We keep getting asked by libraries, colleges and small server rooms for an indoor patrol robot out of our catalogue: it drives its round, films shelves, racks and people at the desk, and sends the video to an office over the site's 5G network. I'd like one we can sell at about 200 a year, with parts and labour under €4,500. We're a small sheet-metal and machining shop. There's no money for steel moulds, and one fitter builds each robot.

It has to turn round on the spot in an 800 mm aisle, stay under 40 kg, and stand no taller than 1.2 m, including a folded notice card 224 mm long that customers want on top. The cameras that do the inspecting should sit at least 0.8 m up, and look a quarter turn to either side and 30 degrees above level while the robot stands still. It drives at 0.9 m/s and patrols 8 hours on a charge. It charges overnight on our existing floor dock, which gives 29.4 V at up to 6 A through two contacts 48 mm apart, pressed up from below.

Floors are indoor, with carpet edges up to 8 mm and ramps of 1:12. It must stay put on a ramp with the power off, yet a caretaker must be able to push it away when it's switched off. On a level floor it must stop before a stair edge, even when the floor is polished and the electronics have died. It shouldn't run into people or furniture, and one red button must stop everything that moves. Customers will change the battery themselves, with the robot standing.

## Design

**What the ramp and the stair ask**

I allow 35 kg, so the weight is 343 N. A 1:12 ramp pulls with 343 × 0.083 = 28 N, and rolling adds perhaps 7 N. On 170 mm wheels that is 35 × 0.085 / 2 = 1.5 N m for each of two driven wheels, at 0.9 / 0.085 = 10.6 rad/s, or 101 rpm. Parked, each wheel has to hold 1.2 N m.

The stair is harder. If the electronics die, only brakes that close without power can help, and they grip only as well as the load on their wheels allows.

**Wheels for an 800 mm aisle**

With the drive axle near one end of a base about 500 × 550, the far corners sweep a circle of about 1 m. With the axle near the middle they sweep about 670. So two driven wheels stand at the middle, 360 apart, with free wheels at the corners.

Four driven Mecanum wheels would also turn on the spot, but they double the motors and drivers, and the cost aim rules that out. Swivel castors need room to swing and kick sideways on reversing. I use four passive 100 mm omni wheels, 290 apart lengthwise. Each is clamped by one M8 screw to a milled aluminium block.

The drives are bought hub motors: 3 N m rated, 6 N m peak, with a 3 N m spring brake. A geared motor beside each wheel would take the width that the battery and boards need.

Six rigid wheels would leave the driven pair hanging over an 8 mm edge, so those two are sprung. A swinging arm 100 long would turn 3 N m of braking into 30 N more or less on the tyre, depending on direction. A straight slide avoids that. Each motor axle is clamped in a milled carrier that runs on two hard-anodised aluminium guides, 80 apart, with 10 mm of travel each way between rubber rings.

Two springs of 0.84 N/mm, pressed 25 mm, give 42 N. The wheel and carrier add about 39 N of their own weight, so the driven pair carries 162 N, nearly half the robot. More spring would improve grip, but the omni wheels must keep the body level when the brakes close. Braking gives 2 × 3 / 0.085 = 71 N. With the centre of mass at 350 or lower, that takes at most 71 × 350 / 290 = 86 N off the rear omni pair, which carries about 90 N. That is close, so I stop there; as both figures rest on estimates, the centre of mass has to be worked out from weighed parts before release.

**Stopping before an edge**

The brakes slow 35 kg at 2.0 m/s². From 0.9 m/s that takes 0.20 m, plus 0.04 m for 45 ms of delay. On a floor of friction 0.3 the tyres hold 0.3 × 162 = 49 N, and it takes about 0.33 m. A sensor that looks straight down under the nose is too late. Two laser distance sensors therefore look 25 degrees down and meet the floor about 375 ahead of the front wheels.

They share one open slot with the lidar, 12 high at 140 above the floor. With no window there is nothing to reflect the beam or get scratched. Their brackets have tongues that bear on the slot's upper lip, so the slot itself places them. The rear sensors look straight down 80 behind the rear wheels, which is enough at 0.3 m/s in reverse, as a stop on a polished floor then takes 0.05 m.

Twelve ultrasonic sensors cover glass, which the lidar can miss. A rubber contact edge round the skirt is the last guard. Behind its front lies a 15 mm aluminium beam, so a blow goes into the base plate and not into the thin shell.

**Frame and skin without moulds**

The base plate is 5 mm steel, laser-cut. Aluminium would save over 4 kg, but that is weight at 35 to 40 above the floor, where it keeps the robot upright. Turned pillars and the suspension guides carry a 4 mm aluminium deck. Four 20 × 20 profiles on a 160 square rise from it to the top plate. Their slots take tray, service panel and rear shell bars with no further machining.

Bent sheet suits our shop but not a body curved both ways, and injection tools are out. The skins are vacuum-formed from ABS, 3 mm thick, each on a single-sided tool. The torso is split at an upright seam, and each half leans in 3 degrees to leave its tool. Formed sheet varies, so the base and torso shells are bonded with a gap-filling glue onto printed blocks and bars that are already screwed to the frame. The neck covers and the head's shell are printed, flat panes and sheet brackets laser-cut.

**A head that turns, with its cables inside**

The tilt axis is at 917. Two bearings 14 apart in a turned housing carry a hollow shaft, and the leads of the head and the tilt servo pass down its 15 mm bore. A servo straight under the neck would block that path, so a NEMA 17 stepper stands beside it and drives through a 20:80 belt: 0.26 × 4 = 1.0 N m. Bringing about 0.02 kg m² to 60 degrees a second in 0.2 s takes 0.1 N m. A pin in an arc groove stops it at 95 degrees.

For tilt, a head of 1 kg with its centre 50 mm off the axis needs 0.5 N m, and a standard 2 N m servo, held to 0.65 N m in steady use, does that. Its output spline shouldn't carry the head, so a hub over the horn runs in its own 25 × 32 bearing in a milled saddle, and a pin in a second bearing carries the other side. A drum on the neck fills the head's opening at every angle, so no finger gets in.

**Power, and one red button**

A 29.4 V dock means seven lithium cells in series, 25.9 V nominal. I estimate 61 W on patrol, so 8 hours need 488 Wh. A 20 Ah pack holds 518 Wh.

The stop button cuts both motor relays and the brakes' supply, which stops wheels, pan and tilt. Fan and lidar would still turn inside, so a third relay on the same contact cuts them too. The lidar therefore takes its 5 V from the power board by a lead of its own, and its USB lead carries only data. A release button lifts the brakes while it is held. It is fed ahead of the main switch, so it works with the robot off. Cables rise through the deck's edged opening, and leads to the wheels have slack for the travel.

**Building and opening it**

The fitter screws blocks, beam and pillars to the plate, stacks carriers, guides and springs from above, adds units and deck, then lowers the base shell over the frame. Its 198 mm opening clears the 180 mm frame. Electronics tray, pan drive and head are built on the bench. The torso shells go on after all of these.

Two screws open a door in the tail. The pack's plug and the fuses stand just inside, and the pack slides out aft.

**Check against the brief**

- Aisle: met as drawn, about 670 swept over the bumper; the longer base and deeper contact edge must share the 65 mm left on each side, which is to be checked.
- Height: met, 1,075 over the card at its highest, with the head tilted up about 30 degrees. Cameras: met, about 885 at the lowest tilt.
- View: met, 90 degrees each way and 34 up.
- Mass: 35 kg by estimate; to be weighed.
- Speed: met, 101 rpm where 150 W gives 239 even at 6 N m. Ramp: met, 1.5 of 3 N m driving and 1.2 of 3 N m parked, which asks 35 and 28 N of the tyres' 49 N at friction 0.3.
- Running time: not shown. The power estimate gives 8.5 hours from full to empty, but the robot switches off at 23 V and the pack ages. The draw has to be measured and the pack sized from it before release.
- Dock: spacing and time met, contacts 48 apart, 20 Ah / 6 A = 3.3 hours before the final taper. Their faces lie 28 above the floor; whether the dock reaches them has to be measured on it.
- Carpet edges: 10 mm of travel covers 8; climbing them is to be tested.
- Stair edge: met on paper, 0.33 of 0.375 m on a polished level floor; to be tested. With dead electronics this needs a watchdog that trips within 60 ms, a time still to be set. Down a ramp the stop is longer, so the computer reads the slope from its inertial sensor and holds the speed there to 0.6 m/s, and to 0.25 m/s in reverse. On a polished 1:12 ramp that takes 0.34 m and 0.07 m.
- Obstacles: missed where only the contact edge finds them, as it is 4 mm deep and a stop takes 0.24 m. Lidar and ultrasonics are fitted; their coverage, above all of table tops, is to be tested.
- Red button: missed, as the unpowered head may sink; the wheel, pan and tilt drives, fan and lidar are all cut. How warm the torso gets without the fan is to be tested. Battery change: met, two screws, and the 150 × 72 pack passes a 216 × 80 opening. Pushing when off: missed with an empty or missing pack and no charger, met otherwise, with about 7 N on the level while the release button is held.
- 5G video: modem and four aerials fitted; to be tested on site.
- Cost: not costed. Two driven wheels, bought hub motors and formed skins serve it, but parts and labour at 200 a year have to be priced against €4,500 before release. One fitter: the order of work is drawn; hours and lifting are to be proved on a trial build.

Some weak spots can't stay as they are. The omni wheels carry only 181 N, so a steady push of about 181 × 0.145 / 0.81 = 32 N at shoulder height makes the braked robot lean forward off its rear wheels, and about 50 N tips it over once the suspension is at its end. The omni wheels must therefore stand further apart lengthwise, in a longer base that carries the drop sensors outward too. How far has to be worked out and proved with a push test; it eats into the 130 mm that the aisle leaves, and into the suspension's travel, as the drive wheels already drop 145 / 24 = 6 of their 10 mm at the foot of a 1:12 ramp. The contact edge is thin and has no overtravel. It has to be a deep, soft one that gives until the robot stands; its depth, which eats into the same 130 mm, and a lower speed near people have to be worked out, as a stop from 0.9 m/s takes 0.24 m, and 0.33 m on a polished floor. With an empty or missing pack and no charger, the robot has to be pushed against its brakes, with almost 80 N, and low down or it tips. A spring-return hand lever must lift both brakes without current, which may mean dearer hub motors. Without power the head may sink onto its stop. A spring on the tilt axis must balance it, with up to 0.5 N m and less the further the head looks up, so that friction holds the rest; to be tried at every angle, with and without the card.

None of these four changes is in the model below yet, and I won't release it until all four are.

design.py (build123d, millimetres) builds the pieces and their assembly, and ends with product, the parts list, where each made piece names the folder of its shop programs. Part 1 of 4:

FILE: design.py
"""Indoor patrol robot: two sprung hub motors, four omni wheels, a lidar base, a tapered torso and a pan-tilt camera head.

z is up, the front is -y, and the origin lies on the floor between the drive wheels.
"""

import functools
import math
from bisect import bisect
from itertools import accumulate

from build123d import *


# ---- Skin. A row is (height, half width, front, rear
WALL = 3  # formed ABS
BOND = 0.1  # glue line; the shells are bonded onto blocks and bars that are already screwed to the frame, with a glue that fills gaps
BASE_ROWS = [(48, 249, -250, 292, 4.2), (110, 245, -246.5, 284, 4.1), (165, 240, -243, 273, 4), (195, 234, -240, 262, 3.9), (215, 224, -237, 247, 3.8), (228, 208, -234, 220, 3.7), (236, 188, -231, 172, 3.6), (240, 168, -227, 107, 3.4), (244, 150, -214, 80, 3.4)]
COLLAR_ROWS, COLLAR_EDGE = [(240.3, 173, -232, 112, 3.4), (277, 167, -229, 106, 3.4)], 6
TORSO_ROWS = [(277.5, 164, -226, 103, 3.4), (804.5, 142, -179, 63, 3.55)]
TORSO_FOOT = 279  # the torso's shells end 2 above the collar
SEAM_Y, SEAM_GAP = -85, 0.8  # upright seam between the torso shells
SEAM_DRAFT = 3  # each shell leans in from the seam
STEPS = 20  # spline spans in half an outline
BUMPER_ROWS = [(45, 2), (47.5, 4), (53.5, 4), (56, 2)]  # height, and how far it stands out from the skirt
SLOT_Z, SLOT_H, SLOT_END, SLOT_CORNER = 140, 12, -72, 2  # open slot for the lidar and the front drop sensors
SKIRT_SEAM = 1  # the seam from each end of the slot down to the rim is a groove
SONAR_Z, SONAR_FRONT_X, SONAR_SIDE_Y = 190, 148, (-158, 25, 165)
SONAR_REAR_Z, SONAR_DIP = 172, 10  # the capsules are set down in their unit, so that they look level from the leaning wall
SONAR_PITCH, SONAR_D, SONAR_HOLE = 24, 16, 16.5
SONAR_LOBE, SONAR_LOBE_R, SONAR_BEZEL_T, SONAR_POST = (18.5, 11), 4.5, 6, 6
SONAR_BODY, SONAR_HOLLOW, SONAR_SQUEEZE = (46, 30, 8), 1.6, 0.3
SONAR_SCREWS = [(s * SONAR_LOBE[0], s * SONAR_LOBE[1]) for s in (1, -1)]
WINDOW_Z, WINDOW = 92, (68, 26, 5)  # width, height, corner
WINDOW_SCREWS = [(-47, 5), (47, 5)]
WINDOW_EYES = [(-22, 0), (0, 0), (22, 0)]  # the depth camera's lenses
DEPTH_CAMERA, DEPTH_POST = (104, 26, 19), 2
PANE_T = 2
OPENING = (198, 198, 9)  # base shell and collar lift over frame and tray for service
SKIRT_BLOCK_X, SKIRT_BLOCK, SKIRT_SCREW_Y = 100, (30, 28, 30), -6
DOOR_Z, DOOR, DOOR_OPENING = 104, (276, 92, 6), (216, 80, 6)  # door in the tail, for the pack and the fuse board beside it
DOOR_CUT = (57, 312, 125)  # the ends of the shell's opening run out in the cutter's arc: centre, diameter
DOOR_FLAT, DOOR_BEND, DOOR_SCREW_X, DOOR_SCREW_WAY = 93, 7, 126, 9  # its ends are bent to lie on the wall
DOOR_INSERT_L, DOOR_INSERT_HEAD = 10, (7, 0.8)  # headed inserts reach out through the shell, and the door is clamped on their heads
DOOR_FRAME, DOOR_FRAME_GAP, DOOR_POST_Y, DOOR_SILL_Y, DOOR_FOOT = (282, 78), 1, 256, 270, (124, 264)
DOOR_PAD = (110, 16, 20)  # foam, squeezed to 14, presses the pack against the tray's lip
DOCK_EYE_X, DOCK_EYE = 160, (12, 16, 22)  # infrared receivers for the dock's beacon: thread, flange, length

# ---- Chest: right halves of the outlines, as (x, height along the chest, corner radius)
CHEST_FLAT, CHEST_R = 46, 150  # flat in the middle, rolled at the sides
CHEST_T, TRIM_T, TRIM_W = 2, 1, 5
CHEST_FRAME = [(23, 2, 0), (34, 218, 25), (116, 288, 40), (120, 534, 0)]
CHEST_PANEL = [(11, 2, 0), (17, 226, 20), (92, 305, 25), (95, 534, 0)]
CHEST_TRIM = [(0, 274, 0), (74, 344, 0), (74, 534, 0)]
LIGHT, LIGHT_V = (10, 100), 143  # light guide, and the height of its middle
LAMP_PITCH, LAMPS, LAMP_HOLE = 16, 6, 6
LIGHT_HOLDER, LIGHT_SCREW_V = (20, 124, 6), 55
LIGHT_BOARD, LIGHT_PLUG_V = (20, 146), -70
CHEST_EYE_Z, CHEST_EYE_D = 773, 12
CHEST_LAMP_Z, CHEST_LAMP_D = 788, 7  # the camera's infrared lamp
LAP = (16, 6, 480)  # lap strip: under the front shell, under the rear shell, length
CAP_T, CAP_EDGE, CAP_HOLE, CAP_INSET = 5, 3, 58, 0.4
INLAY = [(128, -200, 0), (128, -92, 3), (76, -92, 8), (68, 15, 22)]  # right half

# ---- Chassis
PLATE_Z, PLATE_T = 35, 5
PLATE_TOP = PLATE_Z + PLATE_T
PLATE_HALF, PLATE_FRONT, PLATE_REAR, PLATE_CROWN = 168, -242, 282, 22
BAY_X, BAY_Y = 152, 98  # bays for the drive wheels
EAR, EAR_END_X = (236, 203), 180  # ears behind the rear wheels carry the rear drop sensors
BEAM_T, BEAM_HALF, BEAM_GAP = 15, 203, 1.5  # bumper beam behind the front of the skirt
BEAM_BACK, BEAM_STEP_X, BEAM_NOTCH = (-217, -201), 70, (16, 10)  # its rear edge before the lidar and beside it; way for the bumper's lead
BEAM_SCREWS = [(side * x, y) for side in (1, -1) for x, y in ((45, -229), (145, -213))]
DECK_Z, DECK_T, DECK = 231, 4, (300, 228, 20)
DECK_Y, DECK_TOP = -51, DECK_Z + DECK_T
DECK_OPENING, EDGING = (116, 120, 12), (5, 1.5)  # the edging's legs and wall
PILLARS, PILLAR_D, POST_THREAD = [(-120, -118), (120, -118)], 16, 15
SHEET = 2.5  # all bent aluminium, with an inner radius of one thickness
BOARD_T, BOARD_LIFT = 1.6, 8

# ---- Drive wheels and suspension
WHEEL_D, WHEEL_W, RIM_D, TRACK = 170, 45, 126, 360
AXLE_D, AXLE_FLAT, AXLE_Z = 16, 7, WHEEL_D / 2
GUIDE_X, GUIDE_Y, GUIDE_D, GUIDE_COLLAR = 130, 40, 12, 16
GUIDE_PLAY, GUIDE_SEAT = 0.16, 11.9  # the hard coat takes up 0.03 of the play and the bushes' press fit 0.05 at most
TRAVEL = 10
CARRIER, CARRIER_LOW, CARRIER_HIGH = (36, 110), -5.5, 62  # heights from the axle
CARRIER_NOTCH, CARRIER_SADDLE = (54, 7), 25  # open to the top, for the key of the cap's screws
AXLE_CAP = (36, 44, 8)  # bridges the axle's flat; its screws are tightened to 4 N m
CAP_SCREWS = [(x, y) for x in (-9, 9) for y in (-14, 14)]
BRAKE_D, BRAKE_X = 76, 153  # the brake's cover, on the inner side of the motor
BUSH_OD, BUSH_L, BUSH_FLANGE, BUSH_PRESS = 14, 12, (20, 1), 0.04
BLOCK, BLOCK_NOTCH, BLOCK_WEB, BLOCK_SCREW_Y = (24, 104, 26), 55, 10, 15
BLOCK_PIN, BLOCK_PIN_Y = (4, 16), 23  # spring pins set the wheels' toe
STOP_BORE, STOP_CORD = 11.5, 2.5
SPRING_WIRE, SPRING_OD, SPRING_COILS, SPRING_PRESS = 1.6, 20.5, 11.5, 25  # 0.84 N/mm, 21 N each: the drive wheels carry half the weight, and the rest keeps the body level when they brake
SPRING_LOW, SPRING_HIGH = AXLE_Z + CARRIER_HIGH + BUSH_FLANGE[1], DECK_Z - BLOCK[2]
COLLAR_LOW = SPRING_LOW + TRAVEL + STOP_CORD

# ---- Omni wheels
OMNI_D, OMNI_W, OMNI_X, OMNI_Y = 100, 38, 192, 145
OMNI_ROLLERS, OMNI_ROLLER_D, OMNI_ROLLER_L = 9, 19, 18
OMNI_BLOCK, OMNI_SCREW_Y = (30, 40, 22), 13
OMNI_SLEEVE = 44

# ---- Units in the base
LIDAR_Y, LIDAR_D, LIDAR_H, LIDAR_EYE = -180, 76, 41, 31
LIDAR_Z = SLOT_Z - LIDAR_EYE
LIDAR_SCREWS = [(x, y) for x in (-20, 20) for y in (-20, 20)]
LIDAR_MOUNT_HALF, LIDAR_MOUNT_W, FOOT = 41, 70, 24
LIDAR_FEET = [(x, y) for x in (-56, 56) for y in (-22, 22)]
BATTERY, BATTERY_X, BATTERY_Y, BATTERY_LIFT = (150, 140, 72), -26, 201, 25  # the pack slides out aft, over the sill of its door
STRAP_W, STRAP_HALF, TRAY_LIP, TRAY_END = 100, 77, 16, 65
STRAP_LINER = (30, 80)  # felt under the strap holds the pack down and lets it slide
STRAP_FEET = [(x, y) for x in (-92, 92) for y in (-38, 38)]
DRIVER, DRIVER_X, DRIVER_FOOT_T = (97, 150, 31), -54, 3
DRIVER_FEET = [(x, y) for x in (-30, 30) for y in (-70, 70)]
FUSE_BOARD, FUSE_X, FUSE_Y, FUSE_LIFT = (50, 70), 81, 233, 40  # beside the pack: its plug and the three fuses stand 35 inside the door
FUSE_HOLES = [(-20, 31), (20, 31), (0, -31)]
FUSE_PLUGS = {"pack": (-17, 17), "battery": (-13, -15), "fuses": (13, -15)}
POWER_BOARD, POWER_X, POWER_Y = (96, 190), 54, 20
POWER_HOLES = [(x, y) for x in (-43, 43) for y in (-90, 0, 90)]
POWER_PLUGS = {"battery": (-18, 86), "contacts": (10, 86), "socket": (28, 86), "motors": (-31, 12), "switch": (36, 44), "stop": (26, -9), "controller": (4, -9), "computer": (20, -86), "modem": (-24, -86), "fan": (-10, -86), "lidar": (5, -86)}
POWER_PLUGS |= {"left brake": (32, 26.5), "right brake": (32, 34.5), "release": (36, 55), "fuses": (24, 55)}
# The front drop sensors look out through the middle of the lidar slot, 1.7 clear of each lip, at the floor 375 ahead of the front wheels and 45 outside them.
# The rear ones look straight down, 80 behind the rear wheels; it reverses at 0.3 m/s at most, and stops in 45.
LOOKOUT_X, LOOKOUT_DOWN, LOOKOUT_AIM, LOOKOUT_BACK = 150, 25, 2, 28  # the beam crosses the slot's middle so far outside the lip's inner edge, so far from the eye
LOOKOUT_BODY, LOOKOUT_SCREWS = (20, 31, 11), [(-8, -12.7), (-8, 12.7)]
LOOKOUT_BLOCK, LOOKOUT_CHEEK, LOOKOUT_FLOOR, LOOKOUT_WAY = (46, 40, 20), 4, 3, 18
LOOKOUT_PAD, LOOKOUT_TONGUE = (7, 140, 5.5), (1, 1.6)  # the pads' thickness, radius and lean on the wall; the tongues' reach and thickness
DROP, DROP_TURN = (201, 225), 45
DROP_BODY, DROP_EARS, DROP_EAR_T = (30, 13, 14), 37, 1.5
CONTACT_Y, CONTACT_X, CONTACT, CONTACT_HOLES = 258, 24, (32, 24, 3), [(-9, 4), (9, 4)]  # two screws hold each contact, and carry no current
CONTACT_WASHER = (3.2, 9, 0.8)  # ISO 7093
CONTACT_STUD, CONTACT_STUD_Y, CONTACT_POST, CONTACT_POST_WAY = (4, 10), -4, 15, 10  # a brass post is screwed down on the contact, clear of the block, and takes the lead's terminal
TERMINAL, TERMINAL_BARREL, TERMINAL_WASHER = (4.3, 8.5, 0.8), (4, 7, 11), (4.1, 7.6, 0.9)  # M4 ring terminal; its barrel's diameter, start and length; DIN 127 B
CONTACT_BLOCK, CONTACT_BLOCK_SCREW = (116, 32, 4), 50

# ---- Torso frame
NECK_Y = -60
FRAME, PROFILE = 160, 20  # four M6 on a 160 square; 20 x 20 profile with slots of 6
GROOVE_W, GROOVE_LIP, GROOVE_ROOM, GROOVE_DEEP, GROOVE_FLOOR = 6.2, 1.8, 11, 6.1, 5.6
UPRIGHTS = [(x, NECK_Y + y) for y in (-FRAME / 2, FRAME / 2) for x in (-FRAME / 2, FRAME / 2)]
FRAME_FRONT, FRAME_REAR = NECK_Y - (FRAME + PROFILE) / 2, NECK_Y + (FRAME + PROFILE) / 2
CLINCH = (7.1, 10)
COLLAR_POSTS = [(x, NECK_Y + y) for x in (-112, 112) for y in (-85, 85)]
TOP_Z, TOP_T, TOP_PLATE = 761, 4, (230, 190, 20)
TOP = TOP_Z + TOP_T
CAP_POSTS, CAP_LIFT, CAP_POST_THREAD = [(x, y) for x in (-45, 45) for y in (-60, 60)], 40, 10
CAP_Z = TOP + CAP_LIFT
TOP_CABLE_HOLES, TOP_GROMMET, TRAY_GROMMET = [(0, -62), (88, 42)], (14, 10), (12, 8)  # hole, bore
RELIEF_POST, RELIEF_DROP, RELIEF = (-16, -42), 60, (5.4, 1.2, 10, 10.8)  # P-clip for the neck's cables: bore, band, width, reach
BAR_H, BAR_RAIL, BAR_LEG, BAR_FLOOR, SHELL_SCREW_WAY = 20, 10, 28, 6.6, 11  # bars that carry the torso's shells
FRONT_BAR_X, FRONT_BAR_Z, REAR_BAR_Z = 56, (320, 720), (345, 738)
TRAY, TRAY_T, TRAY_Z, TRAY_SCREW_V = (180, 430), 3, 520, 175
COMPUTER, COMPUTER_V = (132, 100, 40), -105
MODEM, MODEM_V = (110, 70, 26), -2
UNIT_SCREWS = [(x, y) for x in (-45, 45) for y in (-25, 25)]
CONTROL_BOARD, CONTROL_V = (126, 92), 108
CONTROL_HOLES = [(x, y) for x in (-58, 58) for y in (-41, 41)]
CONTROL_PLUGS = {"supply": (-38, -39), "can": (-16, -39), "sonar": (-2, -39), "drop": (19, -39), "bumper": (42, -39), "stepper": (-40, 39), "servo": (-20, 39), "encoder": (2, 39), "computer": (24, 39), "light": (42, 39), "stop": (56, 0), "dock": (-56, 14)}
PANEL_Z, PANEL_FACE_Y, PANEL_W, PANEL_FOOT = (440, 680), (83, 65), 130, 30
PANEL_SCREW_Z = (PANEL_Z[0] - 18, PANEL_Z[1] + 18)
PANEL_WINDOW = (110, 220, 12)
STOP_V, SWITCH_V, SWITCH_X, SPEAKER_V, SPEAKER_X, FAN_V = 82, 38, 33, -6, 25, -68
SPEAKER_FLANGE_T, FAN = 2, (60, 15)
RELEASE_D = 16  # button that lifts the brakes while it is held, to push the robot
SPEAKER_SCREWS = [(x, y) for x in (-16.5, 16.5) for y in (-16.5, 16.5)]
FAN_SCREWS = [(x, y) for x in (-25, 25) for y in (-25, 25)]

# ---- Pan drive
PAN_RANGE, PAN_STOP = 90, 95
PAN_BEARING = (25, 37, 7, 28.8)  # 6805: bore, outside, width, inner ring
PAN_SPACER, HOUSING_D, HOUSING_H, HOUSING_FLANGE, HOUSING_LIP = 14, 56, 36, (78, 6), 33
HOUSING_SCREW_R = 34
SEAT_RELIEF = (24.8, 8, 20)  # between the bearings' seats: diameter, from, to
SEAT_H = 2 * PAN_BEARING[2] + PAN_SPACER
PIN_R, PIN_D, PIN_SEAT, PIN_L, PIN_GROOVE = 22, 4, 3.97, 10, (5, 4.5)
SHAFT_LOW, SHAFT_BORE, SHAFT_SHOULDER, SHAFT_FLANGE, SHAFT_STEP = -40, 15, 28.5, (54, 5), 30  # heights from the top plate
STUB_D, STUB_FLAT, STUB_LOW, STUB_HIGH = 22, 10, 55, 76
TAIL_D, TAIL_FLAT = 24.95, 11.5
CLIP_GROOVE, CLIP_T = 23.9, 1.2
BELT_PITCH, BELT_W, BELT_TEETH, BELT_CENTRES = 2, 6, 140, 87.92
SMALL_TEETH, LARGE_TEETH, PULLEY_TOP = 20, 80, -7
SMALL_HUB, LARGE_HUB = (5, 16, 7, 3), (25, 38, 10, 4)  # bore, diameter, length, set screw
STEPPER, STEPPER_PILOT = (42.3, 34), 22  # NEMA 17: M3 on a 31 square, shaft 5
STEPPER_SCREWS = [(x, y) for x in (-15.5, 15.5) for y in (-15.5, 15.5)]
READER_SCREWS, READER_DROP = [(-43, -12), (-43, 12)], 20
ENCODER_D, ENCODER_TOP, ENCODER_H, READER = 64, -27, 12, (17, 34, 16)
EYE_BODY, EYE_Y, EYE_LENS = (36, 24, 30), -88, 22
EYE_SCREWS = [(-12, EYE_Y), (12, EYE_Y)]

# ---- Neck
TURNTABLE_D, TURNTABLE_H = 104, 10
TILT_Z, TILT_RANGE, TILT_OVERRUN = 917, (-5, 40), 3
NECK, NECK_CORNER, COVER_T = (66, 49), 8, 2.5
DRUM_R, DRUM_TOP = 41.5, 13  # a drum about the tilt axis fills the head's opening at every angle
SIDE_SCREW, SIDE_PAD = (5, -59), 42  # one screw in each flank of the neck
YOKE_Z = TOP + STUB_LOW + 3
YOKE_FOOT, YOKE_CROWN = (50, 34, 18), 21
SERVO_LEG, IDLER_LEG = (12.5, 17.5), (-25, -19)
SERVO, SERVO_AXIS, SERVO_EARS = (40.4, 20), 10.1, 54.5  # standard servo, 25-tooth spline
SERVO_SCREWS = [(y, z) for y in (-5, 5) for z in (14.65, -34.85)]
TILT_BEARING, TILT_EYE = (5, 16, 5, 8.5), 13  # 625
SERVO_TOP, SERVO_BOTTOM, SERVO_EAR_T = 10, -26.7, 2.5
HORN_D, HORN_T, HORN_SCREW_Y, CRADLE_HALF = 20, 5, 7, 35
HORN_BEARING = (25, 32, 4, 27.4)  # 6705, on a hub over the horn, takes the head's load off the spline
CUP_BORE, CUP_FLOOR, CUP_EYE, CUP_SHOULDER, CUP_NOSE, CUP_FLOAT = 20.2, 2, 6, (27, 1), 24.4, 0.5  # the bearing is pressed on the hub and floats in the saddle
SADDLE_X, SADDLE_L, SADDLE_R = (24.5, 34), 32, 19  # the tops of its feet and of its boss; the feet's length
SADDLE_SCREWS = [(y, z) for y in (-13.7, 13.7) for z in (-18, -27)]
FELT_T, FELT_GAP = 2, 1.7
TILT_STOP_R, TILT_STOP = 16, (5.2, 9, 14)  # bore, outside, length
COVER_SCREW_X, COVER_THREAD, NECK_SLOT_X = 18, 7, 14

# ---- Head, in its own frame: origin on the tilt axis, Z square to its top. A row is (Z, front, rear, half width in front, behind)
HEAD_SLOPE = 25
TUB_ROWS = [(-15, -95, 52, 75, 56), (44, -74, 74, 117, 90)]
LID_ROWS = [(44.3, -74, 74, 117, 90), (53, -70, 72, 114, 88)]
HEAD_CORNERS, HEAD_EDGE, HEAD_WALL, FACE_WALL = (7, 34), 4, 2.5, 6
FACE, FACE_V = (73, 109, 54), 2.5  # half widths below and above, height; its middle above the tub's
LENS_X, LENS_D, LENS_SCREW = 35, 32, 21.5
CAMERA_FLANGE, CAMERA_BODY = (50, 34, 5), (28, 28, 14)
LIGHT_EYE = (17, 8)  # height and size of the light sensor's eye
NECK_OPENING = (69, 82)
CRADLE_Z, CRADLE_W, CRADLE_LOW, CRADLE_BOSS_D = 34, 40, -12, 12
CRADLE_SCREW, CRADLE_ARM, CRADLE_WAIST = (47, 32), 18, 30
CRADLE_SCREWS = [(x * CRADLE_SCREW[0], y * CRADLE_SCREW[1]) for y in (-1, 1) for x in (-1, 1)]
LID_SCREWS = [(x, y) for x in (-60, 60) for y in (-32, 30)]
MIC, MIC_Y, MIC_SCREW_X, MIC_PITCH = (96, 14, 3), 56, 42, 13
CARD, CARD_X, CARD_Y = (224, 97, 104), 40, -18  # length, base, height

# ---- Standard parts
PITCH = {3: 0.5, 4: 0.7, 5: 0.8, 6: 1.0, 8: 1.25}
CLEAR = {3: 3.4, 4: 4.5, 5: 5.5, 6: 6.6, 8: 9}
CAP_HEAD = {3: 5.5, 4: 7, 5: 8.5, 6: 10, 8: 13}  # ISO 4762
BUTTON_HEAD = {3: 5.7, 4: 7.6, 5: 9.5, 6: 10.5}  # ISO 7380
SUNK_HEAD = {3: 6.72, 4: 8.96}  # ISO 10642
HEX = {3: 5.5, 4: 7}
STUD = {3: 6, 4: 8}
KEY = {3: 2, 4: 2.5, 5: 3, 6: 4, 8: 5}
INSERT_L = {3: 4, 4: 6, 5: 7}
LEAD_IN, PRESS = 0.5, 0.01

UP, DOWN, FORE, AFT, LEFT, RIGHT = (0, 0, 1), (0, 0, -1), (0, -1, 0), (0, 1, 0), (1, 0, 0), (-1, 0, 0)
ON_FLOOR = (Align.CENTER, Align.CENTER, Align.MIN)
HANGING = (Align.CENTER, Align.CENTER, Align.MAX)


# ================================================================ shared shapes


def eased(rows, count=3):
    """More rows between the given ones, on curves that never overshoot them and end level."""
    steps = [math.hypot(b[0] - a[0], b[1] - a[1]) for a, b in zip(rows, rows[1:])]
    rates = [[(v - u) / h for u, v in zip(a, b)] for a, b, h in zip(rows, rows[1:], steps)]
    slopes = [rates[0], *([2 * p * q / (p + q) if p * q > 0 else 0 for p, q in zip(a, b)] for a, b in zip(rates, rates[1:])), [0, *rates[-1][1:]]]
    out = []
    for k, h in enumerate(steps):
        for t in (i / count for i in range(count)):
            out.append([(1 + 2 * t) * (1 - t) ** 2 * a + t * (1 - t) ** 2 * h * p + t * t * (3 - 2 * t) * b + t * t * (t - 1) * h * q for a, b, p, q in zip(rows[k], rows[k + 1], slopes[k], slopes[k + 1])])
    return [*out, rows[-1]]


def lengthened(rows, below, above=0):
    """The rows run on past their ends, to be trimmed."""
    a, b = rows[:2]
    row_at = lambda z: tuple(u + (v - u) * (z - a[0]) / (b[0] - a[0]) for u, v in zip(a, b))
    return [row_at(a[0] - below), *rows[1:-1], row_at(rows[-1][0] + above) if above else rows[-1]]


def outline_points(row, mid=None, draft=0):
    """Evenly spaced points round a row, anticlockwise from its widest line at y = mid."""
    z, half, front, rear, n = row
    mid, halves = (front + rear) / 2 if mid is None else mid, []
    turns = [k * math.pi / 600 for k in range(601)]
    rise = [math.sin(t) ** (2 / n) if 0 < k < 600 else 0 for k, t in enumerate(turns)]
    for deep in (rear - mid, front - mid):
        lean = math.tan(math.radians(draft)) * abs(deep)
        fine = [Vector((half - lean * r) * math.copysign(abs(math.cos(t)) ** (2 / n), math.cos(t)), mid + deep * r, z) for t, r in zip(turns, rise)]
        run = [0, *accumulate((b - a).length for a, b in zip(fine, fine[1:]))]
        spots = [(bisect(run, s := run[-1] * k / STEPS) - 1, s) for k in range(1, STEPS)]
        halves.append([fine[0], *(fine[i] + (fine[i + 1] - fine[i]) * ((s - run[i]) / (run[i + 1] - run[i])) for i, s in spots), fine[-1]])
    return halves[0][:-1] + halves[1][:0:-1]


def outline_wire(points, draft=0):
    lean, edges = math.tan(math.radians(draft)), []
    for way, half in ((1, points[: STEPS + 1]), (-1, points[STEPS:] + points[:1])):
        ends = [Vector(-way * lean, way * sign).normalized() * (half[1] - half[0]).length for sign in (1, -1)]
        edges.append(Edge.make_spline(half, ends, parameters=list(range(STEPS + 1)), scale=False))
    return Wire(edges)


def outline(row, z, grow=0, mid=None, draft=0):
    """One row as a flat face at height z."""
    ring = outline_points((z, *row[1:]), mid, draft)
    return Face(outline_wire([p + (ring[(j + 1) % len(ring)] - ring[j - 1]).cross(Vector(UP)).normalized() * grow for j, p in enumerate(ring)], draft))


def skin(rows, grow, mid=None, draft=0, closed=True):
    """A smooth body through the rows, grown square to its surface; closed: its top is a wall too."""
    grid, wires = [outline_points(row, mid, draft) for row in rows], []
    for i, ring in enumerate(grid):
        below, above, moved = grid[max(i - 1, 0)], grid[min(i + 1, len(grid) - 1)], []
        for j, p in enumerate(ring):
            out = (ring[(j + 1) % len(ring)] - ring[j - 1]).cross(above[j] - below[j]).normalized()
            if closed and i == len(grid) - 1:
                out = Vector(UP)
            elif i in (0, len(grid) - 1):
                out = Vector(out.X, out.Y) / math.sqrt(out.X**2 + out.Y**2) ** 2
            moved.append(p + out * grow)
        wires.append(outline_wire(moved, draft))
    return Solid.make_loft(wires)


@functools.cache
def base_body(grow=0):
    return skin(eased(lengthened(BASE_ROWS, 20)), grow)


@functools.cache
def collar_body(grow=0):
    body = skin(lengthened(COLLAR_ROWS, 12, grow), grow, closed=False)
    return body.fillet(COLLAR_EDGE + grow, body.faces().sort_by(Axis.Z)[-1].edges())


@functools.cache
def torso_body(grow=0):
    return skin(lengthened(TORSO_ROWS, 20, 20), grow, SEAM_Y, SEAM_DRAFT, closed=False)


def slab(z0, z1, y0=-500, y1=500):
    return Solid.make_box(1000, y1 - y0, z1 - z0, Plane((-500, y0, z0)))


def hit(body, start, way):
    """Where a ray first meets a body, and the outward normal there."""
    return min(body.find_intersection_points(Axis(start, way)), key=lambda found: (found[0] - Vector(start)).dot(Vector(way)))


def seat_on(body, start, way):
    """The plane that touches a body there, with its x level and its y upward."""
    point, normal = hit(body, start, way)
    return Plane(point, Vector(UP).cross(normal), normal)


def round_of(radius, count):
    return [(radius * math.cos(math.tau * k / count), radius * math.sin(math.tau * k / count)) for k in range(count)]


def first_touch(room, plane, spots):
    """How far points of a plane can go along its normal before one meets the wall of the room."""
    return min(plane.to_local_coords(hit(room, plane.from_local_coords((x, y, 20)), -plane.z_dir)[0]).Z for x, y in spots)


def facing(point, way):
    """A place whose z points that way: a screw's head lies on that side."""
    return Plane(point, z_dir=way).location


def level(spots, z, way=UP, dx=0, dy=0):
    return [facing((x + dx, y + dy, z), way) for x, y in spots]


def mirrored(half):
    """A symmetric outline from its right half, with the corners rounded."""
    corners = half + [(-x, y, r) for x, y, r in half[::-1] if x]
    with BuildSketch() as sketch:
        Polygon(*[c[:2] for c in corners], align=None)
        for x, y, r in corners:
            if r:
                fillet(sketch.vertices().sort_by_distance((x, y, 0))[0], r)
    return sketch.sketch


def arc_slot(radius, start, sweep, width):
    with BuildSketch() as sketch:
        SlotArc(Edge.make_circle(radius, Plane.XY, start, start + sweep), width)
    return sketch.sketch


def bent_section(points):
    """The section of a bent sheet in XZ, from the corners of its middle line."""
    with BuildSketch(Plane.XZ) as sketch:
        with BuildLine():
            FilletPolyline(*points, radius=1.5 * SHEET)
        trace(line_width=SHEET)
    return sketch.sketch


def hat(half, top):
    """Middle line of a hat section that stands on z = 0."""
    right = [(half, top - SHEET / 2), (half, SHEET / 2), (half + FOOT, SHEET / 2)]
    return [(-x, z) for x, z in right[::-1]] + right


def turned(profile):
    """A half section in XZ from (diameter, z), to be revolved."""
    with BuildSketch(Plane.XZ) as sketch:
        Polygon(*[(d / 2, z) for d, z in profile], align=None)
    return sketch.sketch


@functools.cache
def tapped(d, depth):
    """A blind tapped hole downward from z = 0; the tap drill goes two pitches further."""
    core, further = round(d - PITCH[d], 1), depth + 2 * PITCH[d]
    with BuildPart() as hole:
        revolve(turned([(0, 0), (d, 0), (d, -depth), (core, -depth), (core, -further), (0, -further - 0.18 * core)]), Axis.Z)
    return hole.part


@functools.cache
def lead_in(d):
    """The chamfer at the mouth of a bore that runs downward from z = 0."""
    with BuildPart() as cone:
        Cone(d / 2 - 0.1, d / 2 + LEAD_IN, LEAD_IN + 0.1, align=HANGING)
    return cone.part


# ================================================================ places on the skin

BASE_MID = (BASE_ROWS[0][2] + BASE_ROWS[0][3]) / 2
CHEST = Plane((0, TORSO_ROWS[0][2], TORSO_ROWS[0][0]), LEFT, (0, TORSO_ROWS[0][0] - TORSO_ROWS[1][0], TORSO_ROWS[1][2] - TORSO_ROWS[0][2]))
CHEST_EYES = [(z, (z - CHEST.origin.Z) / CHEST.y_dir.Z, d) for z, d in ((CHEST_EYE_Z, CHEST_EYE_D), (CHEST_LAMP_Z, CHEST_LAMP_D))]  # height, height along the chest, size
LAMP_V = [LAMP_PITCH * (k - (LAMPS - 1) / 2) for k in range(LAMPS)]
PAN = Pos(0, NECK_Y, TOP)
TILT = Pos(0, NECK_Y, TILT_Z)
HEAD = TILT * Rot(HEAD_SLOPE, 0, 0)
FACE_PLANE = Plane((0, (TUB_ROWS[0][1] + TUB_ROWS[1][1]) / 2, (TUB_ROWS[0][0] + TUB_ROWS[1][0]) / 2), LEFT, (0, TUB_ROWS[0][0] - TUB_ROWS[1][0], TUB_ROWS[1][1] - TUB_ROWS[0][1]))
TRAY_PLANE = Plane((0, FRAME_FRONT, TRAY_Z), RIGHT, AFT)  # z = 0 on the face that carries the units
PANEL_PLANE = Plane((0, sum(PANEL_FACE_Y) / 2, sum(PANEL_Z) / 2), RIGHT, (0, PANEL_Z[1] - PANEL_Z[0], PANEL_FACE_Y[0] - PANEL_FACE_Y[1]))  # its outer face


@functools.cache
def sonar_seats():
    """Twelve planes round the base, anticlockwise; z = 0 is where a sensor's posts meet the inside of the wall."""
    across, along = (-SONAR_FRONT_X, 0, SONAR_FRONT_X), SONAR_SIDE_Y
    rays = [((x, -400), AFT) for x in across] + [((400, y), RIGHT) for y in along] + [((x, 400), FORE) for x in across[::-1]] + [((-400, y), LEFT) for y in along[::-1]]
    seats = []
    for start, way in rays:
        plane = seat_on(base_body(), (*start, SONAR_REAR_Z if way == FORE else SONAR_Z), way)
        seats.append(plane.offset(first_touch(base_body(-WALL), plane, [(x + u, y + v) for x, y in SONAR_SCREWS for u, v in round_of(3, 6)]) - 0.02))
    return seats


CAPSULES = [Location((x, 0, WALL + SONAR_BEZEL_T / 2), (SONAR_DIP, 0, 0)) for x in (-SONAR_PITCH / 2, SONAR_PITCH / 2)]


def bezel_seat(seat):
    """Outside the wall, where a sonar's two screws press its bezel on."""
    heights = [first_touch(base_body(), seat, [spot]) for spot in SONAR_SCREWS]
    return seat.offset(sum(heights) / 2 - SONAR_SQUEEZE)


@functools.cache
def window_seat():
    return seat_on(base_body(), (0, -400, WINDOW_Z), AFT)


@functools.cache
def skirt_seats():
    """Each front block's place on the base plate, with its y toward the wall, and the wall's lean."""
    seats = []
    for x in (-SKIRT_BLOCK_X, SKIRT_BLOCK_X):
        point, normal = hit(base_body(-WALL), (x, -400, PLATE_TOP + SKIRT_BLOCK[2] / 2), AFT)
        out = Vector(normal.X, normal.Y).normalized()
        seats.append((Plane(Vector(point.X, point.Y, PLATE_TOP) - out * (SKIRT_BLOCK[1] / 2 + 2 * BOND), out.cross(Vector(UP)), UP), math.degrees(math.asin(normal.Z))))
    return seats


@functools.cache
def lookout_seats():
    """Each drop bracket's place: on the inner edge of the slot's upper lip, with its x level and square to the wall."""
    _, width, height = LOOKOUT_BLOCK
    wall = lambda x, above: hit(base_body(-WALL), (x, -400, SLOT_Z + SLOT_H / 2 + above), AFT)[0]
    along = lambda x: wall(x + width / 2, height / 2) - wall(x - width / 2, height / 2)
    return [Plane(wall(x, 0), along(x).cross(Vector(UP)), UP).location for x in (LOOKOUT_X, -LOOKOUT_X)]


@functools.cache
def door_seat():
    return seat_on(base_body(), (0, 400, DOOR_Z), FORE)


def door_end(side, along):
    """On the middle of the door's sheet, so far along a bent end, in the door's frame."""
    return Pos(side * DOOR_FLAT, 0, SHEET / 2) * Rot(0, side * DOOR_BEND, 0) * Pos(side * along, 0, 0)


def door_screws():
    """On the door's outer face, the left one first."""
    return [door_seat().location * door_end(side, DOOR_SCREW_X - DOOR_FLAT) * Pos(0, 0, SHEET / 2) for side in (-1, 1)]


@functools.cache
def dock_seats():
    """For each dock receiver: the plane of its flange outside the wall, and how deep its nut lies under it."""
    planes = [seat_on(base_body(), (side * DOCK_EYE_X, 400, DOOR_Z), FORE) for side in (1, -1)]
    return [(plane, first_touch(base_body(-WALL), plane, round_of(DOCK_EYE[1] / 2 + 1.5, 8))) for plane in planes]


def lap_seat(side):
    """On the inside of the seam, with x toward the rear shell and y along the seam."""
    (z0, half0, *_), (z1, half1, *_) = TORSO_ROWS
    inward = Vector(-side * (z1 - z0), 0, half1 - half0).normalized()
    return Plane((side * ((half0 + half1) / 2 - WALL - 0.55), SEAM_Y, (z0 + z1) / 2), AFT, inward).location * Rot(0, SEAM_DRAFT / 2, 0)


# ================================================================ shells and covers


def make_base_shell():
    with BuildPart() as shell:
        add(base_body() & slab(BASE_ROWS[0][0], 300))
        add(base_body(-WALL), mode=Mode.SUBTRACT)
        with BuildSketch(Plane.YZ):  # lidar slot
            with Locations((SLOT_END, SLOT_Z)):
                RectangleRounded(300, SLOT_H, SLOT_CORNER, align=(Align.MAX, Align.CENTER))
        extrude(amount=300, both=True, mode=Mode.SUBTRACT)
        add(slab(PLATE_TOP, SLOT_Z, SLOT_END - SKIRT_SEAM, SLOT_END) - base_body(-SKIRT_SEAM), mode=Mode.SUBTRACT)
        with BuildSketch(Plane.XY.offset(DOOR_Z)):  # battery door
            with Locations((0, DOOR_CUT[1])):
                SlotCenterToCenter(2 * DOOR_CUT[0], DOOR_CUT[2])
        extrude(amount=DOOR_OPENING[1] / 2, both=True, mode=Mode.SUBTRACT)
        with BuildSketch(Plane.XY.offset(BASE_ROWS[-1][0])):  # opening for the frame, holes for the collar posts
            with Locations((0, NECK_Y)):
                RectangleRounded(*OPENING)
            with Locations(*COLLAR_POSTS):
                Circle(CLEAR[4] / 2)
        extrude(amount=2 * WALL, both=True, mode=Mode.SUBTRACT)
        add([Solid.make_cylinder(d / 2, 24, Plane(point, z_dir=way)) for point, way, d in base_shell_holes()], mode=Mode.SUBTRACT)
    return shell.part


def base_shell_holes():
    """Start, direction and size of the holes for the sonars, the depth camera, the dock receivers and the door's screws."""
    sonar = [(place * Pos(0, 0, -WALL), SONAR_HOLE) for place in CAPSULES] + [(Pos(*spot), CLEAR[3]) for spot in SONAR_SCREWS]
    window = [(Pos(*spot), SONAR_HOLE) for spot in WINDOW_EYES] + [(Pos(*spot), CLEAR[3]) for spot in WINDOW_SCREWS]
    holes = [(seat.location * place, d) for seat in sonar_seats() for place, d in sonar] + [(window_seat().offset(-WALL).location * place, d) for place, d in window]
    holes += [(seat.offset(-WALL).location, DOCK_EYE[0] + 0.2) for seat, _ in dock_seats()] + [(place * Pos(0, 0, -SHEET - WALL), DOOR_SCREW_WAY) for place in door_screws()]
    return [(Plane(place).offset(12).origin, -Plane(place).z_dir, d) for place, d in holes]


def make_skirt_block():
    """Stands in a notch of the bumper beam, and bears on it with its back."""
    width, depth, height = SKIRT_BLOCK
    lean = height / 2 * math.tan(math.radians(skirt_seats()[0][1]))
    with BuildPart() as block:
        with BuildSketch(Plane.YZ):
            Polygon((-depth / 2, 0), (depth / 2 + lean, 0), (depth / 2 - lean, height), (-depth / 2, height), align=None)
        extrude(amount=width / 2, both=True)
        fillet(block.edges().filter_by(Axis.Z), 3)
        with Locations((0, SKIRT_SCREW_Y)):
            Cylinder(2.5, 12, align=ON_FLOOR, mode=Mode.SUBTRACT)  # for an M4 insert
    return block.part


DOOR_FEET = [(side * DOOR_FOOT[0], DOOR_FOOT[1]) for side in (1, -1)]
DOOR_INSERT = Pos(0, 0, -SHEET - WALL - 2 * BOND)
DOOR_LINE = [(x, z) for x, _, z in (door_end(side, along).position for side, along in ((-1, DOOR[0] / 2 - DOOR_FLAT), (-1, 0), (1, 0), (1, DOOR[0] / 2 - DOOR_FLAT)))]


def make_door_frame(side):
    """A post and half of the sill, bonded into the tail of the base shell."""
    width, height = DOOR_FRAME
    with BuildPart() as frame:
        with BuildSketch(Plane.XY.offset(PLATE_TOP)):
            with Locations((0, DOOR_POST_Y)):
                RectangleRounded(width, 50, 3, align=(Align.CENTER, Align.MIN))
            with Locations((0, DOOR_SILL_Y)):
                RectangleRounded(DOOR_OPENING[0], 50, 3, align=(Align.CENTER, Align.MAX), mode=Mode.SUBTRACT)
        extrude(amount=height)
        with BuildSketch(Plane.XZ.offset(-BATTERY_Y)):
            with Locations((0, DOOR_Z)):
                RectangleRounded(*DOOR_OPENING)
        extrude(amount=-200, mode=Mode.SUBTRACT)
        add(base_body(-WALL - BOND), mode=Mode.INTERSECT)
        with Locations(*level(DOOR_FEET, PLATE_TOP, DOWN), *[place * DOOR_INSERT for place in door_screws()]):
            Cylinder(2.5, 18, mode=Mode.SUBTRACT)  # for M4 inserts
        split(bisect_by=Plane((side * DOOR_FRAME_GAP / 2, 0, 0), z_dir=(side, 0, 0)))
    return frame.part


def make_battery_door():
    """Its flat middle lies on z = 0."""
    with BuildPart() as door:
        extrude(bent_section(DOOR_LINE), amount=DOOR[1] / 2, both=True)
        fillet([edge for edge in door.edges().filter_by(GeomType.LINE) if abs(edge.center().X) > DOOR[0] / 2 - 1 and edge.length < 2 * SHEET], DOOR[2])
        with Locations(*[door_end(side, DOOR_SCREW_X - DOOR_FLAT) for side in (1, -1)]):
            Cylinder(CLEAR[5] / 2, 2 * SHEET, mode=Mode.SUBTRACT)
    return door.part


def make_base_window():
    with BuildPart() as pane:
        with BuildSketch():
            RectangleRounded(*WINDOW)
        extrude(amount=PANE_T)
    return pane.part


def make_collar():
    with BuildPart() as collar:
        add(collar_body() & slab(COLLAR_ROWS[0][0], 300))
        add(collar_body(-WALL), mode=Mode.SUBTRACT)
        with BuildSketch(Plane.XY.offset(COLLAR_ROWS[-1][0])):
            with Locations((0, NECK_Y)):
                RectangleRounded(*OPENING)
            with Locations(*COLLAR_POSTS):
                Circle(CLEAR[4] / 2)
        extrude(amount=2 * WALL, both=True, mode=Mode.SUBTRACT)
    return collar.part


def front_shell_holes():
    lamps = [(CHEST.from_local_coords((0, LIGHT_V + v, 10)), -CHEST.z_dir, LAMP_HOLE) for v in LAMP_V]
    return [*lamps, *((CHEST.from_local_coords((0, v, 0)) + Vector(0, -10, 0), Vector(AFT), d + 1) for _, v, d in CHEST_EYES)]


def make_front_shell():
    with BuildPart() as shell:
        add(torso_body() & slab(TORSO_FOOT, TORSO_ROWS[1][0], y1=SEAM_Y - SEAM_GAP / 2))
        add(torso_body(-WALL), mode=Mode.SUBTRACT)
        add([Solid.make_cylinder(d / 2, 20, Plane(point, z_dir=way)) for point, way, d in front_shell_holes()], mode=Mode.SUBTRACT)
    return shell.part


def make_rear_shell():
    with BuildPart() as shell:
        add(torso_body() & slab(TORSO_FOOT, TORSO_ROWS[1][0], y0=SEAM_Y + SEAM_GAP / 2))
        add(torso_body(-WALL), mode=Mode.SUBTRACT)
        with BuildSketch(Plane.XZ):  # service window and ways for the screws
            with Locations((0, PANEL_PLANE.origin.Z)):
                RectangleRounded(*PANEL_WINDOW)
            with Locations(*[(x, z) for x in (-FRAME / 2, FRAME / 2) for z in REAR_BAR_Z]):
                Circle(SHELL_SCREW_WAY / 2)
        extrude(amount=-200, mode=Mode.SUBTRACT)
    return shell.part


def make_shell_bar(z, rear):
    """A rail with two legs that are bonded to a torso shell. The rear ones stand on the uprights, the front ones on the tray."""
    seat, x = (Plane((0, FRAME_REAR, z), RIGHT, AFT), FRAME / 2) if rear else (Plane((0, FRAME_FRONT - TRAY_T, z), LEFT, FORE), FRONT_BAR_X)
    with BuildPart() as bar:
        with BuildSketch(seat):
            RectangleRounded(2 * x + BAR_LEG, BAR_H, 3)
        extrude(amount=BAR_RAIL)
        with BuildSketch(seat):
            with GridLocations(2 * x, 0, 2, 1):
                RectangleRounded(BAR_LEG, BAR_H, 3)
        extrude(amount=100)
        add(torso_body(-WALL - BOND), mode=Mode.INTERSECT)
        with Locations(seat), GridLocations(2 * x, 0, 2, 1):
            if rear:
                Cylinder(CLEAR[5] / 2, BAR_FLOOR, align=ON_FLOOR, mode=Mode.SUBTRACT)
                with Locations((0, 0, BAR_FLOOR)):
                    Cylinder(SHELL_SCREW_WAY / 2, 100, align=ON_FLOOR, mode=Mode.SUBTRACT)
            else:
                Cylinder(3, 12, align=ON_FLOOR, mode=Mode.SUBTRACT)  # for M5 inserts
    return bar.part


def make_lap_strip():
    with BuildPart() as strip:
        with BuildSketch():
            with Locations(((LAP[1] - LAP[0]) / 2, 0)):
                RectangleRounded(LAP[0] + LAP[1], LAP[2], 3)
        extrude(amount=PANE_T)
    return strip.part


def chest_sketch(half):
    with BuildSketch() as sketch:
        add(mirrored(half))
        with Locations((0, LIGHT_V)):
            SlotOverall(LIGHT[1], LIGHT[0], rotation=90, mode=Mode.SUBTRACT)
        for _, v, d in CHEST_EYES:
            with Locations((0, v)):
                Circle(d / 2 + 1, mode=Mode.SUBTRACT)
    return sketch.sketch


def trim_sketch():
    (_, tip, _), (x, knee, _), (_, top, _) = CHEST_TRIM
    slope = math.atan2(knee - tip, x)
    inner = [(0, tip + TRIM_W / math.cos(slope), 0), (x - TRIM_W, knee + TRIM_W * math.tan(math.pi / 4 - slope / 2), 0), (x - TRIM_W, top, 0)]
    return mirrored(CHEST_TRIM) - mirrored(inner)


def chest_layer(sketch, radius, thickness):
    """A flat blank draped over the chest; z = 0 is the underside of its flat middle."""
    sweep = math.radians(35)
    end, middle = [(CHEST_FLAT + radius * math.sin(a), radius * (math.cos(a) - 1)) for a in (sweep, sweep / 2)]
    with BuildLine(Plane.XZ) as curve:
        ThreePointArc((-end[0], end[1]), (-middle[0], middle[1]), (-CHEST_FLAT, 0))
        Line((-CHEST_FLAT, 0), (CHEST_FLAT, 0))
        ThreePointArc((CHEST_FLAT, 0), middle, end)
    prism = extrude(sketch, amount=100, both=True)
    with BuildPart() as layer:
        for edge in curve.edges():
            for face in (Face.extrude(edge, (0, 600, 0)) & prism).faces():
                add(Solid.thicken(face, math.copysign(thickness, face.normal_at().Z)))
    return layer.part


def make_chest_frame():
    return chest_layer(chest_sketch(CHEST_FRAME), CHEST_R, CHEST_T)


def make_chest_panel():
    return chest_layer(chest_sketch(CHEST_PANEL), CHEST_R + CHEST_T, CHEST_T)


def make_chest_trim():
    return chest_layer(trim_sketch(), CHEST_R + 2 * CHEST_T, TRIM_T)


def make_light_guide():
    with BuildPart() as guide:
        with BuildSketch():
            SlotOverall(LIGHT[1] - 0.4, LIGHT[0] - 0.4, rotation=90)
        extrude(amount=2 * CHEST_T)
    return guide.part


def make_light_holder():
    """Bonded behind the lamp holes."""
    with BuildPart() as holder:
        with BuildSketch():
            RectangleRounded(*LIGHT_HOLDER[:2], 3)
            RectangleRounded(LIGHT_HOLDER[0] - 5, LIGHT[1], 2, mode=Mode.SUBTRACT)
            with GridLocations(0, 2 * LIGHT_SCREW_V, 1, 2):
                Circle(2, mode=Mode.SUBTRACT)  # for M3 inserts
        extrude(amount=LIGHT_HOLDER[2])
    return holder.part


def make_shoulder_cap():
    with BuildPart() as cap:
        extrude(outline(TORSO_ROWS[1], 0, -CAP_INSET, SEAM_Y, SEAM_DRAFT), amount=CAP_T, dir=UP)
        fillet(cap.faces().sort_by(Axis.Z)[-1].edges(), CAP_EDGE)
        with Locations((0, NECK_Y, CAP_T)):
            Hole(CAP_HOLE / 2)
            with Locations(*CAP_POSTS):
                CounterSinkHole(CLEAR[4] / 2, SUNK_HEAD[4] / 2, counter_sink_angle=90)
    return cap.part


def make_shoulder_inlay():
    with BuildPart() as inlay:
        with BuildSketch():
            add(mirrored(INLAY))
            with Locations((0, NECK_Y)):
                Circle(CAP_HOLE / 2, mode=Mode.SUBTRACT)
            add(outline(TORSO_ROWS[1], 0, -2 * CAP_INSET, SEAM_Y, SEAM_DRAFT), mode=Mode.INTERSECT)
        extrude(amount=PANE_T, dir=UP)
    return inlay.part


def make_turntable():
    """Its top lies on z = 0; the skirt keeps dust out of the pan bearings."""
    d, web = TURNTABLE_D, YOKE_Z - TOP - STUB_LOW
    with BuildPart() as table:
        revolve(turned([(0, 0), (d - 14, 0), (d, -4), (d, -TURNTABLE_H), (d - 6, -TURNTABLE_H), (d - 6, -6), (d - 16, -web), (0, -web)]), Axis.Z)
        with BuildSketch():  # keyed by the shaft's flat
            Circle(STUB_D / 2 + 0.2)
            with Locations((0, STUB_FLAT + 0.2)):
                Rectangle(STUB_D, STUB_D, align=(Align.CENTER, Align.MIN), mode=Mode.SUBTRACT)
        extrude(amount=-web, mode=Mode.SUBTRACT)
    return table.part


def neck_body(inset):
    with BuildPart() as body:
        with BuildSketch(Plane.YZ):
            Circle(NECK[1] / 2 - inset)
            Rectangle(NECK[1] - 2 * inset, TILT_Z - YOKE_Z - 0.3, align=(Align.CENTER, Align.MAX))
        extrude(amount=NECK[0] / 2 - inset, both=True)
        fillet([e for e in body.edges() if abs(e.center().X) > NECK[0] / 2 - inset - 0.1 and e.center().Z > YOKE_Z - TILT_Z + 1], (NECK_CORNER - inset) / 2)
    return body.part


def neck_drum(inset):
    with BuildPart() as drum:
        Cylinder(DRUM_R - inset, NECK[0] - 2 * inset, rotation=(0, 90, 0))
        split(bisect_by=Plane.XY.offset(DRUM_TOP - inset), keep=Keep.BOTTOM)
    return drum.part

def make_neck_cover():
    """The front half, about the tilt axis; turned round it is the rear half."""
    screw_z, gap = YOKE_Z + YOKE_FOOT[2] / 2 - TILT_Z, NECK[1] / 2 - YOKE_FOOT[1] / 2
    with BuildPart() as cover:
        add([neck_body(0), neck_drum(0)])
        add([neck_body(COVER_T), neck_drum(COVER_T)], mode=Mode.SUBTRACT)
        with Locations(facing((NECK[0] / 2, -SIDE_SCREW[0], SIDE_SCREW[1]), LEFT)):
            Cylinder(4, (NECK[0] - YOKE_FOOT[0]) / 2, align=HANGING)
            Hole(CLEAR[3] / 2, (NECK[0] - YOKE_FOOT[0]) / 2)
        with Locations(Plane((0, -NECK[1] / 2, screw_z), LEFT, FORE)):
            with GridLocations(2 * COVER_SCREW_X, 0, 2, 1):
                Cylinder(5, gap, align=HANGING)
                CounterBoreHole(CLEAR[3] / 2, 3.2, gap - 3, gap)
            Hole(2, gap)  # for the key of the yoke's set screw
        Cylinder(TILT_STOP_R + TILT_STOP[1] / 2 + 0.5, 2 * NECK[0], rotation=(0, 90, 0), mode=Mode.SUBTRACT)
        with BuildSketch():  # the head's cables leave at the crown
            with GridLocations(2 * NECK_SLOT_X, 0, 2, 1):
                SlotOverall(26, 10, rotation=90)
        extrude(amount=NECK[1], mode=Mode.SUBTRACT)
        split(bisect_by=Plane.XZ.offset(0.15))
    return cover.part


def head_section(row, inset=0, front_inset=0):
    z, front, rear, wide, narrow = row
    front_r, rear_r = HEAD_CORNERS
    return Plane.XY.offset(z) * mirrored([(wide - inset, front + front_inset, front_r - inset / 2), (narrow - inset, rear - inset, rear_r - inset)])


def between(rows, z):
    a, b = rows
    return [u + (v - u) * (z - a[0]) / (b[0] - a[0]) for u, v in zip(a, b)]


def face_sketch(grow):
    low, high, tall = FACE
    return Pos(0, FACE_V) * mirrored([(low + grow, -tall / 2 - grow, 14), (high + grow, tall / 2 + grow, 3)])


def make_head_tub():
    floor, rim = TUB_ROWS[0][0] + HEAD_WALL, TUB_ROWS[1][0]
    with BuildPart() as outer:
        loft([head_section(TUB_ROWS[0]), lip := head_section(between(TUB_ROWS, rim - 1))])
        fillet(outer.faces().sort_by(Axis.Z)[0].edges(), HEAD_EDGE)
        extrude(lip, amount=1, dir=UP)
    with BuildPart() as tub:
        loft([head_section(between(TUB_ROWS, z), HEAD_WALL * 1.2, FACE_WALL / -FACE_PLANE.z_dir.Y) for z in (floor, rim + 1)])
        with Locations(*[(x, y, floor - 1) for x, y in CRADLE_SCREWS]):
            Cylinder(CRADLE_BOSS_D / 2, CRADLE_Z - floor + 1, align=ON_FLOOR, mode=Mode.SUBTRACT)
        with Locations(*[(x, y, floor - 1) for x, y in LID_SCREWS]):
            Cylinder(5.5, rim - floor + 1, align=ON_FLOOR, mode=Mode.SUBTRACT)
        add(outer.part - tub.part, mode=Mode.REPLACE)
        with Locations(*[(x, y, CRADLE_Z) for x, y in CRADLE_SCREWS]):
            Hole(2, 8)  # for M3 inserts
        with Locations(*[(x, y, rim - 4) for x, y in LID_SCREWS]):
            Cylinder(3.3, 80, align=HANGING, mode=Mode.SUBTRACT)
            Cylinder(CLEAR[3] / 2, 10, mode=Mode.SUBTRACT)
        with BuildSketch(Plane.XY.offset(floor)):
            RectangleRounded(*NECK_OPENING, 2)
        extrude(amount=-2 * HEAD_WALL, mode=Mode.SUBTRACT)
        extrude(FACE_PLANE * face_sketch(0.3), amount=PANE_T, dir=-FACE_PLANE.z_dir, mode=Mode.SUBTRACT)
        with Locations(FACE_PLANE.offset(-PANE_T)):
            with Locations((0, LIGHT_EYE[0])):
                Hole(LIGHT_EYE[1] / 2, FACE_WALL - PANE_T)
            with GridLocations(2 * LENS_X, 0, 2, 1):
                Hole(LENS_D / 2 + 0.3, FACE_WALL - PANE_T + 0.5)
                with GridLocations(2 * LENS_SCREW, 0, 2, 1):
                    CounterSinkHole(CLEAR[3] / 2, SUNK_HEAD[3] / 2, FACE_WALL - PANE_T + 0.5, 90)
    return tub.part


def make_head_lid():
    rim, top = TUB_ROWS[1][0], LID_ROWS[1][0]
    with BuildPart() as lid:
        loft([head_section(row) for row in LID_ROWS])
        fillet(lid.faces().sort_by(Axis.Z)[-1].edges(), HEAD_EDGE)
        loft([head_section(between(LID_ROWS, z), 4, 5) for z in (rim, top - HEAD_WALL)], mode=Mode.SUBTRACT)
        with Locations(*[(x, y, rim) for x, y in LID_SCREWS], (-MIC_SCREW_X, MIC_Y, rim + 0.5), (MIC_SCREW_X, MIC_Y, rim + 0.5)):
            Cylinder(4.5, top - rim - 1.5, align=ON_FLOOR)
            Cylinder(2, 6, align=ON_FLOOR, mode=Mode.SUBTRACT)  # for M3 inserts
        with Locations((0, MIC_Y, top)):
            with GridLocations(MIC_PITCH, 0, 6, 1):
                Hole(1, HEAD_WALL)  # microphone ports
    return lid.part


def make_face_window():
    with BuildPart() as pane:
        with BuildSketch():
            add(face_sketch(0))
            with GridLocations(2 * LENS_X, 0, 2, 1):
                Circle(LENS_D / 2 + 0.3, mode=Mode.SUBTRACT)
            with Locations((0, LIGHT_EYE[0])):
                Circle(LIGHT_EYE[1] / 2, mode=Mode.SUBTRACT)
        extrude(amount=PANE_T)
    return pane.part


# ================================================================ chassis

GUIDES = [(x, y) for x in (GUIDE_X, -GUIDE_X) for y in (-GUIDE_Y, GUIDE_Y)]
BLOCK_SCREWS = [(x, y) for x in (GUIDE_X, -GUIDE_X) for y in (-BLOCK_SCREW_Y, BLOCK_SCREW_Y)]
BLOCK_PINS = [(x, y) for x in (GUIDE_X, -GUIDE_X) for y in (-BLOCK_PIN_Y, BLOCK_PIN_Y)]
OMNIS = [(side, y) for side in (1, -1) for y in (-OMNI_Y, OMNI_Y)]
OMNI_BLOCK_X = PLATE_HALF - OMNI_BLOCK[0] / 2
OMNI_SCREWS = [(side * OMNI_BLOCK_X, y + dy) for side, y in OMNIS for dy in (-OMNI_SCREW_Y, OMNI_SCREW_Y)]
DROPS = [Pos(side * DROP[0], DROP[1]) * Rot(0, 0, -side * DROP_TURN) for side in (1, -1)]
DROP_SCREWS = [tuple((place * Pos(dx, 0)).position)[:2] for place in DROPS for dx in (-DROP_EARS / 2, DROP_EARS / 2)]
CONTACT_SCREWS = [(x + dx, y) for x in (-CONTACT_X, CONTACT_X) for dx, y in CONTACT_HOLES]
CONTACT_STUDS = [(CONTACT_X, CONTACT_STUD_Y), (-CONTACT_X, CONTACT_STUD_Y)]
CONTACT_BLOCK_SCREWS = [(-CONTACT_BLOCK_SCREW, 0), (CONTACT_BLOCK_SCREW, 0)]
PLATE_TAPS = {
    3: [*((x + POWER_X, y + POWER_Y) for x, y in POWER_HOLES), *((x + FUSE_X, y + FUSE_Y) for x, y in FUSE_HOLES), *DROP_SCREWS],
    4: [*((x, y + LIDAR_Y) for x, y in LIDAR_FEET), *((x + BATTERY_X, y + BATTERY_Y) for x, y in STRAP_FEET), *((x + DRIVER_X, y) for x, y in DRIVER_FEET), *((x, CONTACT_Y) for x, _ in CONTACT_BLOCK_SCREWS)],
}


def skirt_screws():
    return [tuple(seat.from_local_coords((0, SKIRT_SCREW_Y, 0)))[:2] for seat, _ in skirt_seats()] + DOOR_FEET


def make_base_plate():
    with BuildPart() as plate:
        with BuildSketch() as flat:
            with BuildLine():
                front = ThreePointArc((-PLATE_HALF, PLATE_FRONT + PLATE_CROWN), (0, PLATE_FRONT), (PLATE_HALF, PLATE_FRONT + PLATE_CROWN))
                rear = ThreePointArc((EAR_END_X, PLATE_REAR - PLATE_CROWN), (0, PLATE_REAR), (-EAR_END_X, PLATE_REAR - PLATE_CROWN))
                Polyline(front @ 1, (PLATE_HALF, EAR[1]), EAR, rear @ 0)
                Polyline(rear @ 1, (-EAR[0], EAR[1]), (-PLATE_HALF, EAR[1]), front @ 0)
            make_face()
            with GridLocations(2 * PLATE_HALF, 0, 2, 1):
                Rectangle(2 * (PLATE_HALF - BAY_X), 2 * BAY_Y, mode=Mode.SUBTRACT)
            fillet(flat.vertices(), 6)
            with Locations(*PILLARS, *GUIDES, *BLOCK_SCREWS, *OMNI_SCREWS, *BEAM_SCREWS):
                Circle(CLEAR[6] / 2, mode=Mode.SUBTRACT)
            with Locations(*BLOCK_PINS):
                Circle(BLOCK_PIN[0] / 2, mode=Mode.SUBTRACT)
            with Locations(*skirt_screws()):
                Circle(CLEAR[4] / 2, mode=Mode.SUBTRACT)
            for d, spots in PLATE_TAPS.items():
                with Locations(*spots):
                    Circle(d / 2, mode=Mode.SUBTRACT)
            with Locations(*DROPS):
                SlotOverall(DROP_BODY[0] - 4, 9, mode=Mode.SUBTRACT)
            with Locations((-CONTACT_X, CONTACT_Y), (CONTACT_X, CONTACT_Y)):
                RectangleRounded(*CONTACT[:2], 6, mode=Mode.SUBTRACT)  # clear of the live posts and nuts
        extrude(amount=PLATE_T)
    return plate.part


def make_bumper_beam():
    """Takes a blow on the front of the skirt into the base plate."""
    (middle, ends), nose = BEAM_BACK, BASE_ROWS[0][2] + WALL + BEAM_GAP
    with BuildPart() as beam:
        with BuildSketch():
            add(mirrored([(BEAM_HALF, nose - 10, 0), (BEAM_HALF, ends, 2), (BEAM_STEP_X, ends, 3), (BEAM_STEP_X, middle, 3)]))
            add(outline(BASE_ROWS[0], 0, -WALL - BEAM_GAP), mode=Mode.INTERSECT)
            with Locations(*[seat.offset(-PLATE_TOP).location * Pos(0, -SKIRT_BLOCK[1] / 2) for seat, _ in skirt_seats()]):
                RectangleRounded(SKIRT_BLOCK[0] + 1, 2 * SKIRT_BLOCK[1], 3, align=(Align.CENTER, Align.MIN), mode=Mode.SUBTRACT)
            with Locations((0, nose)):
                RectangleRounded(BEAM_NOTCH[0], 2 * BEAM_NOTCH[1], 4, mode=Mode.SUBTRACT)
            with Locations(*BEAM_SCREWS):
                Circle(3, mode=Mode.SUBTRACT)
        extrude(amount=BEAM_T, dir=UP)
    return beam.part


LOOKOUT_EYE = Pos(LOOKOUT_AIM, 0, -SLOT_H / 2) * Rot(0, LOOKOUT_DOWN, 0) * Pos(-LOOKOUT_BACK, 0, 0)  # in its bracket's frame
LOOKOUT_SEAT = LOOKOUT_EYE * Pos(0, 0, -LOOKOUT_BODY[2] / 2)
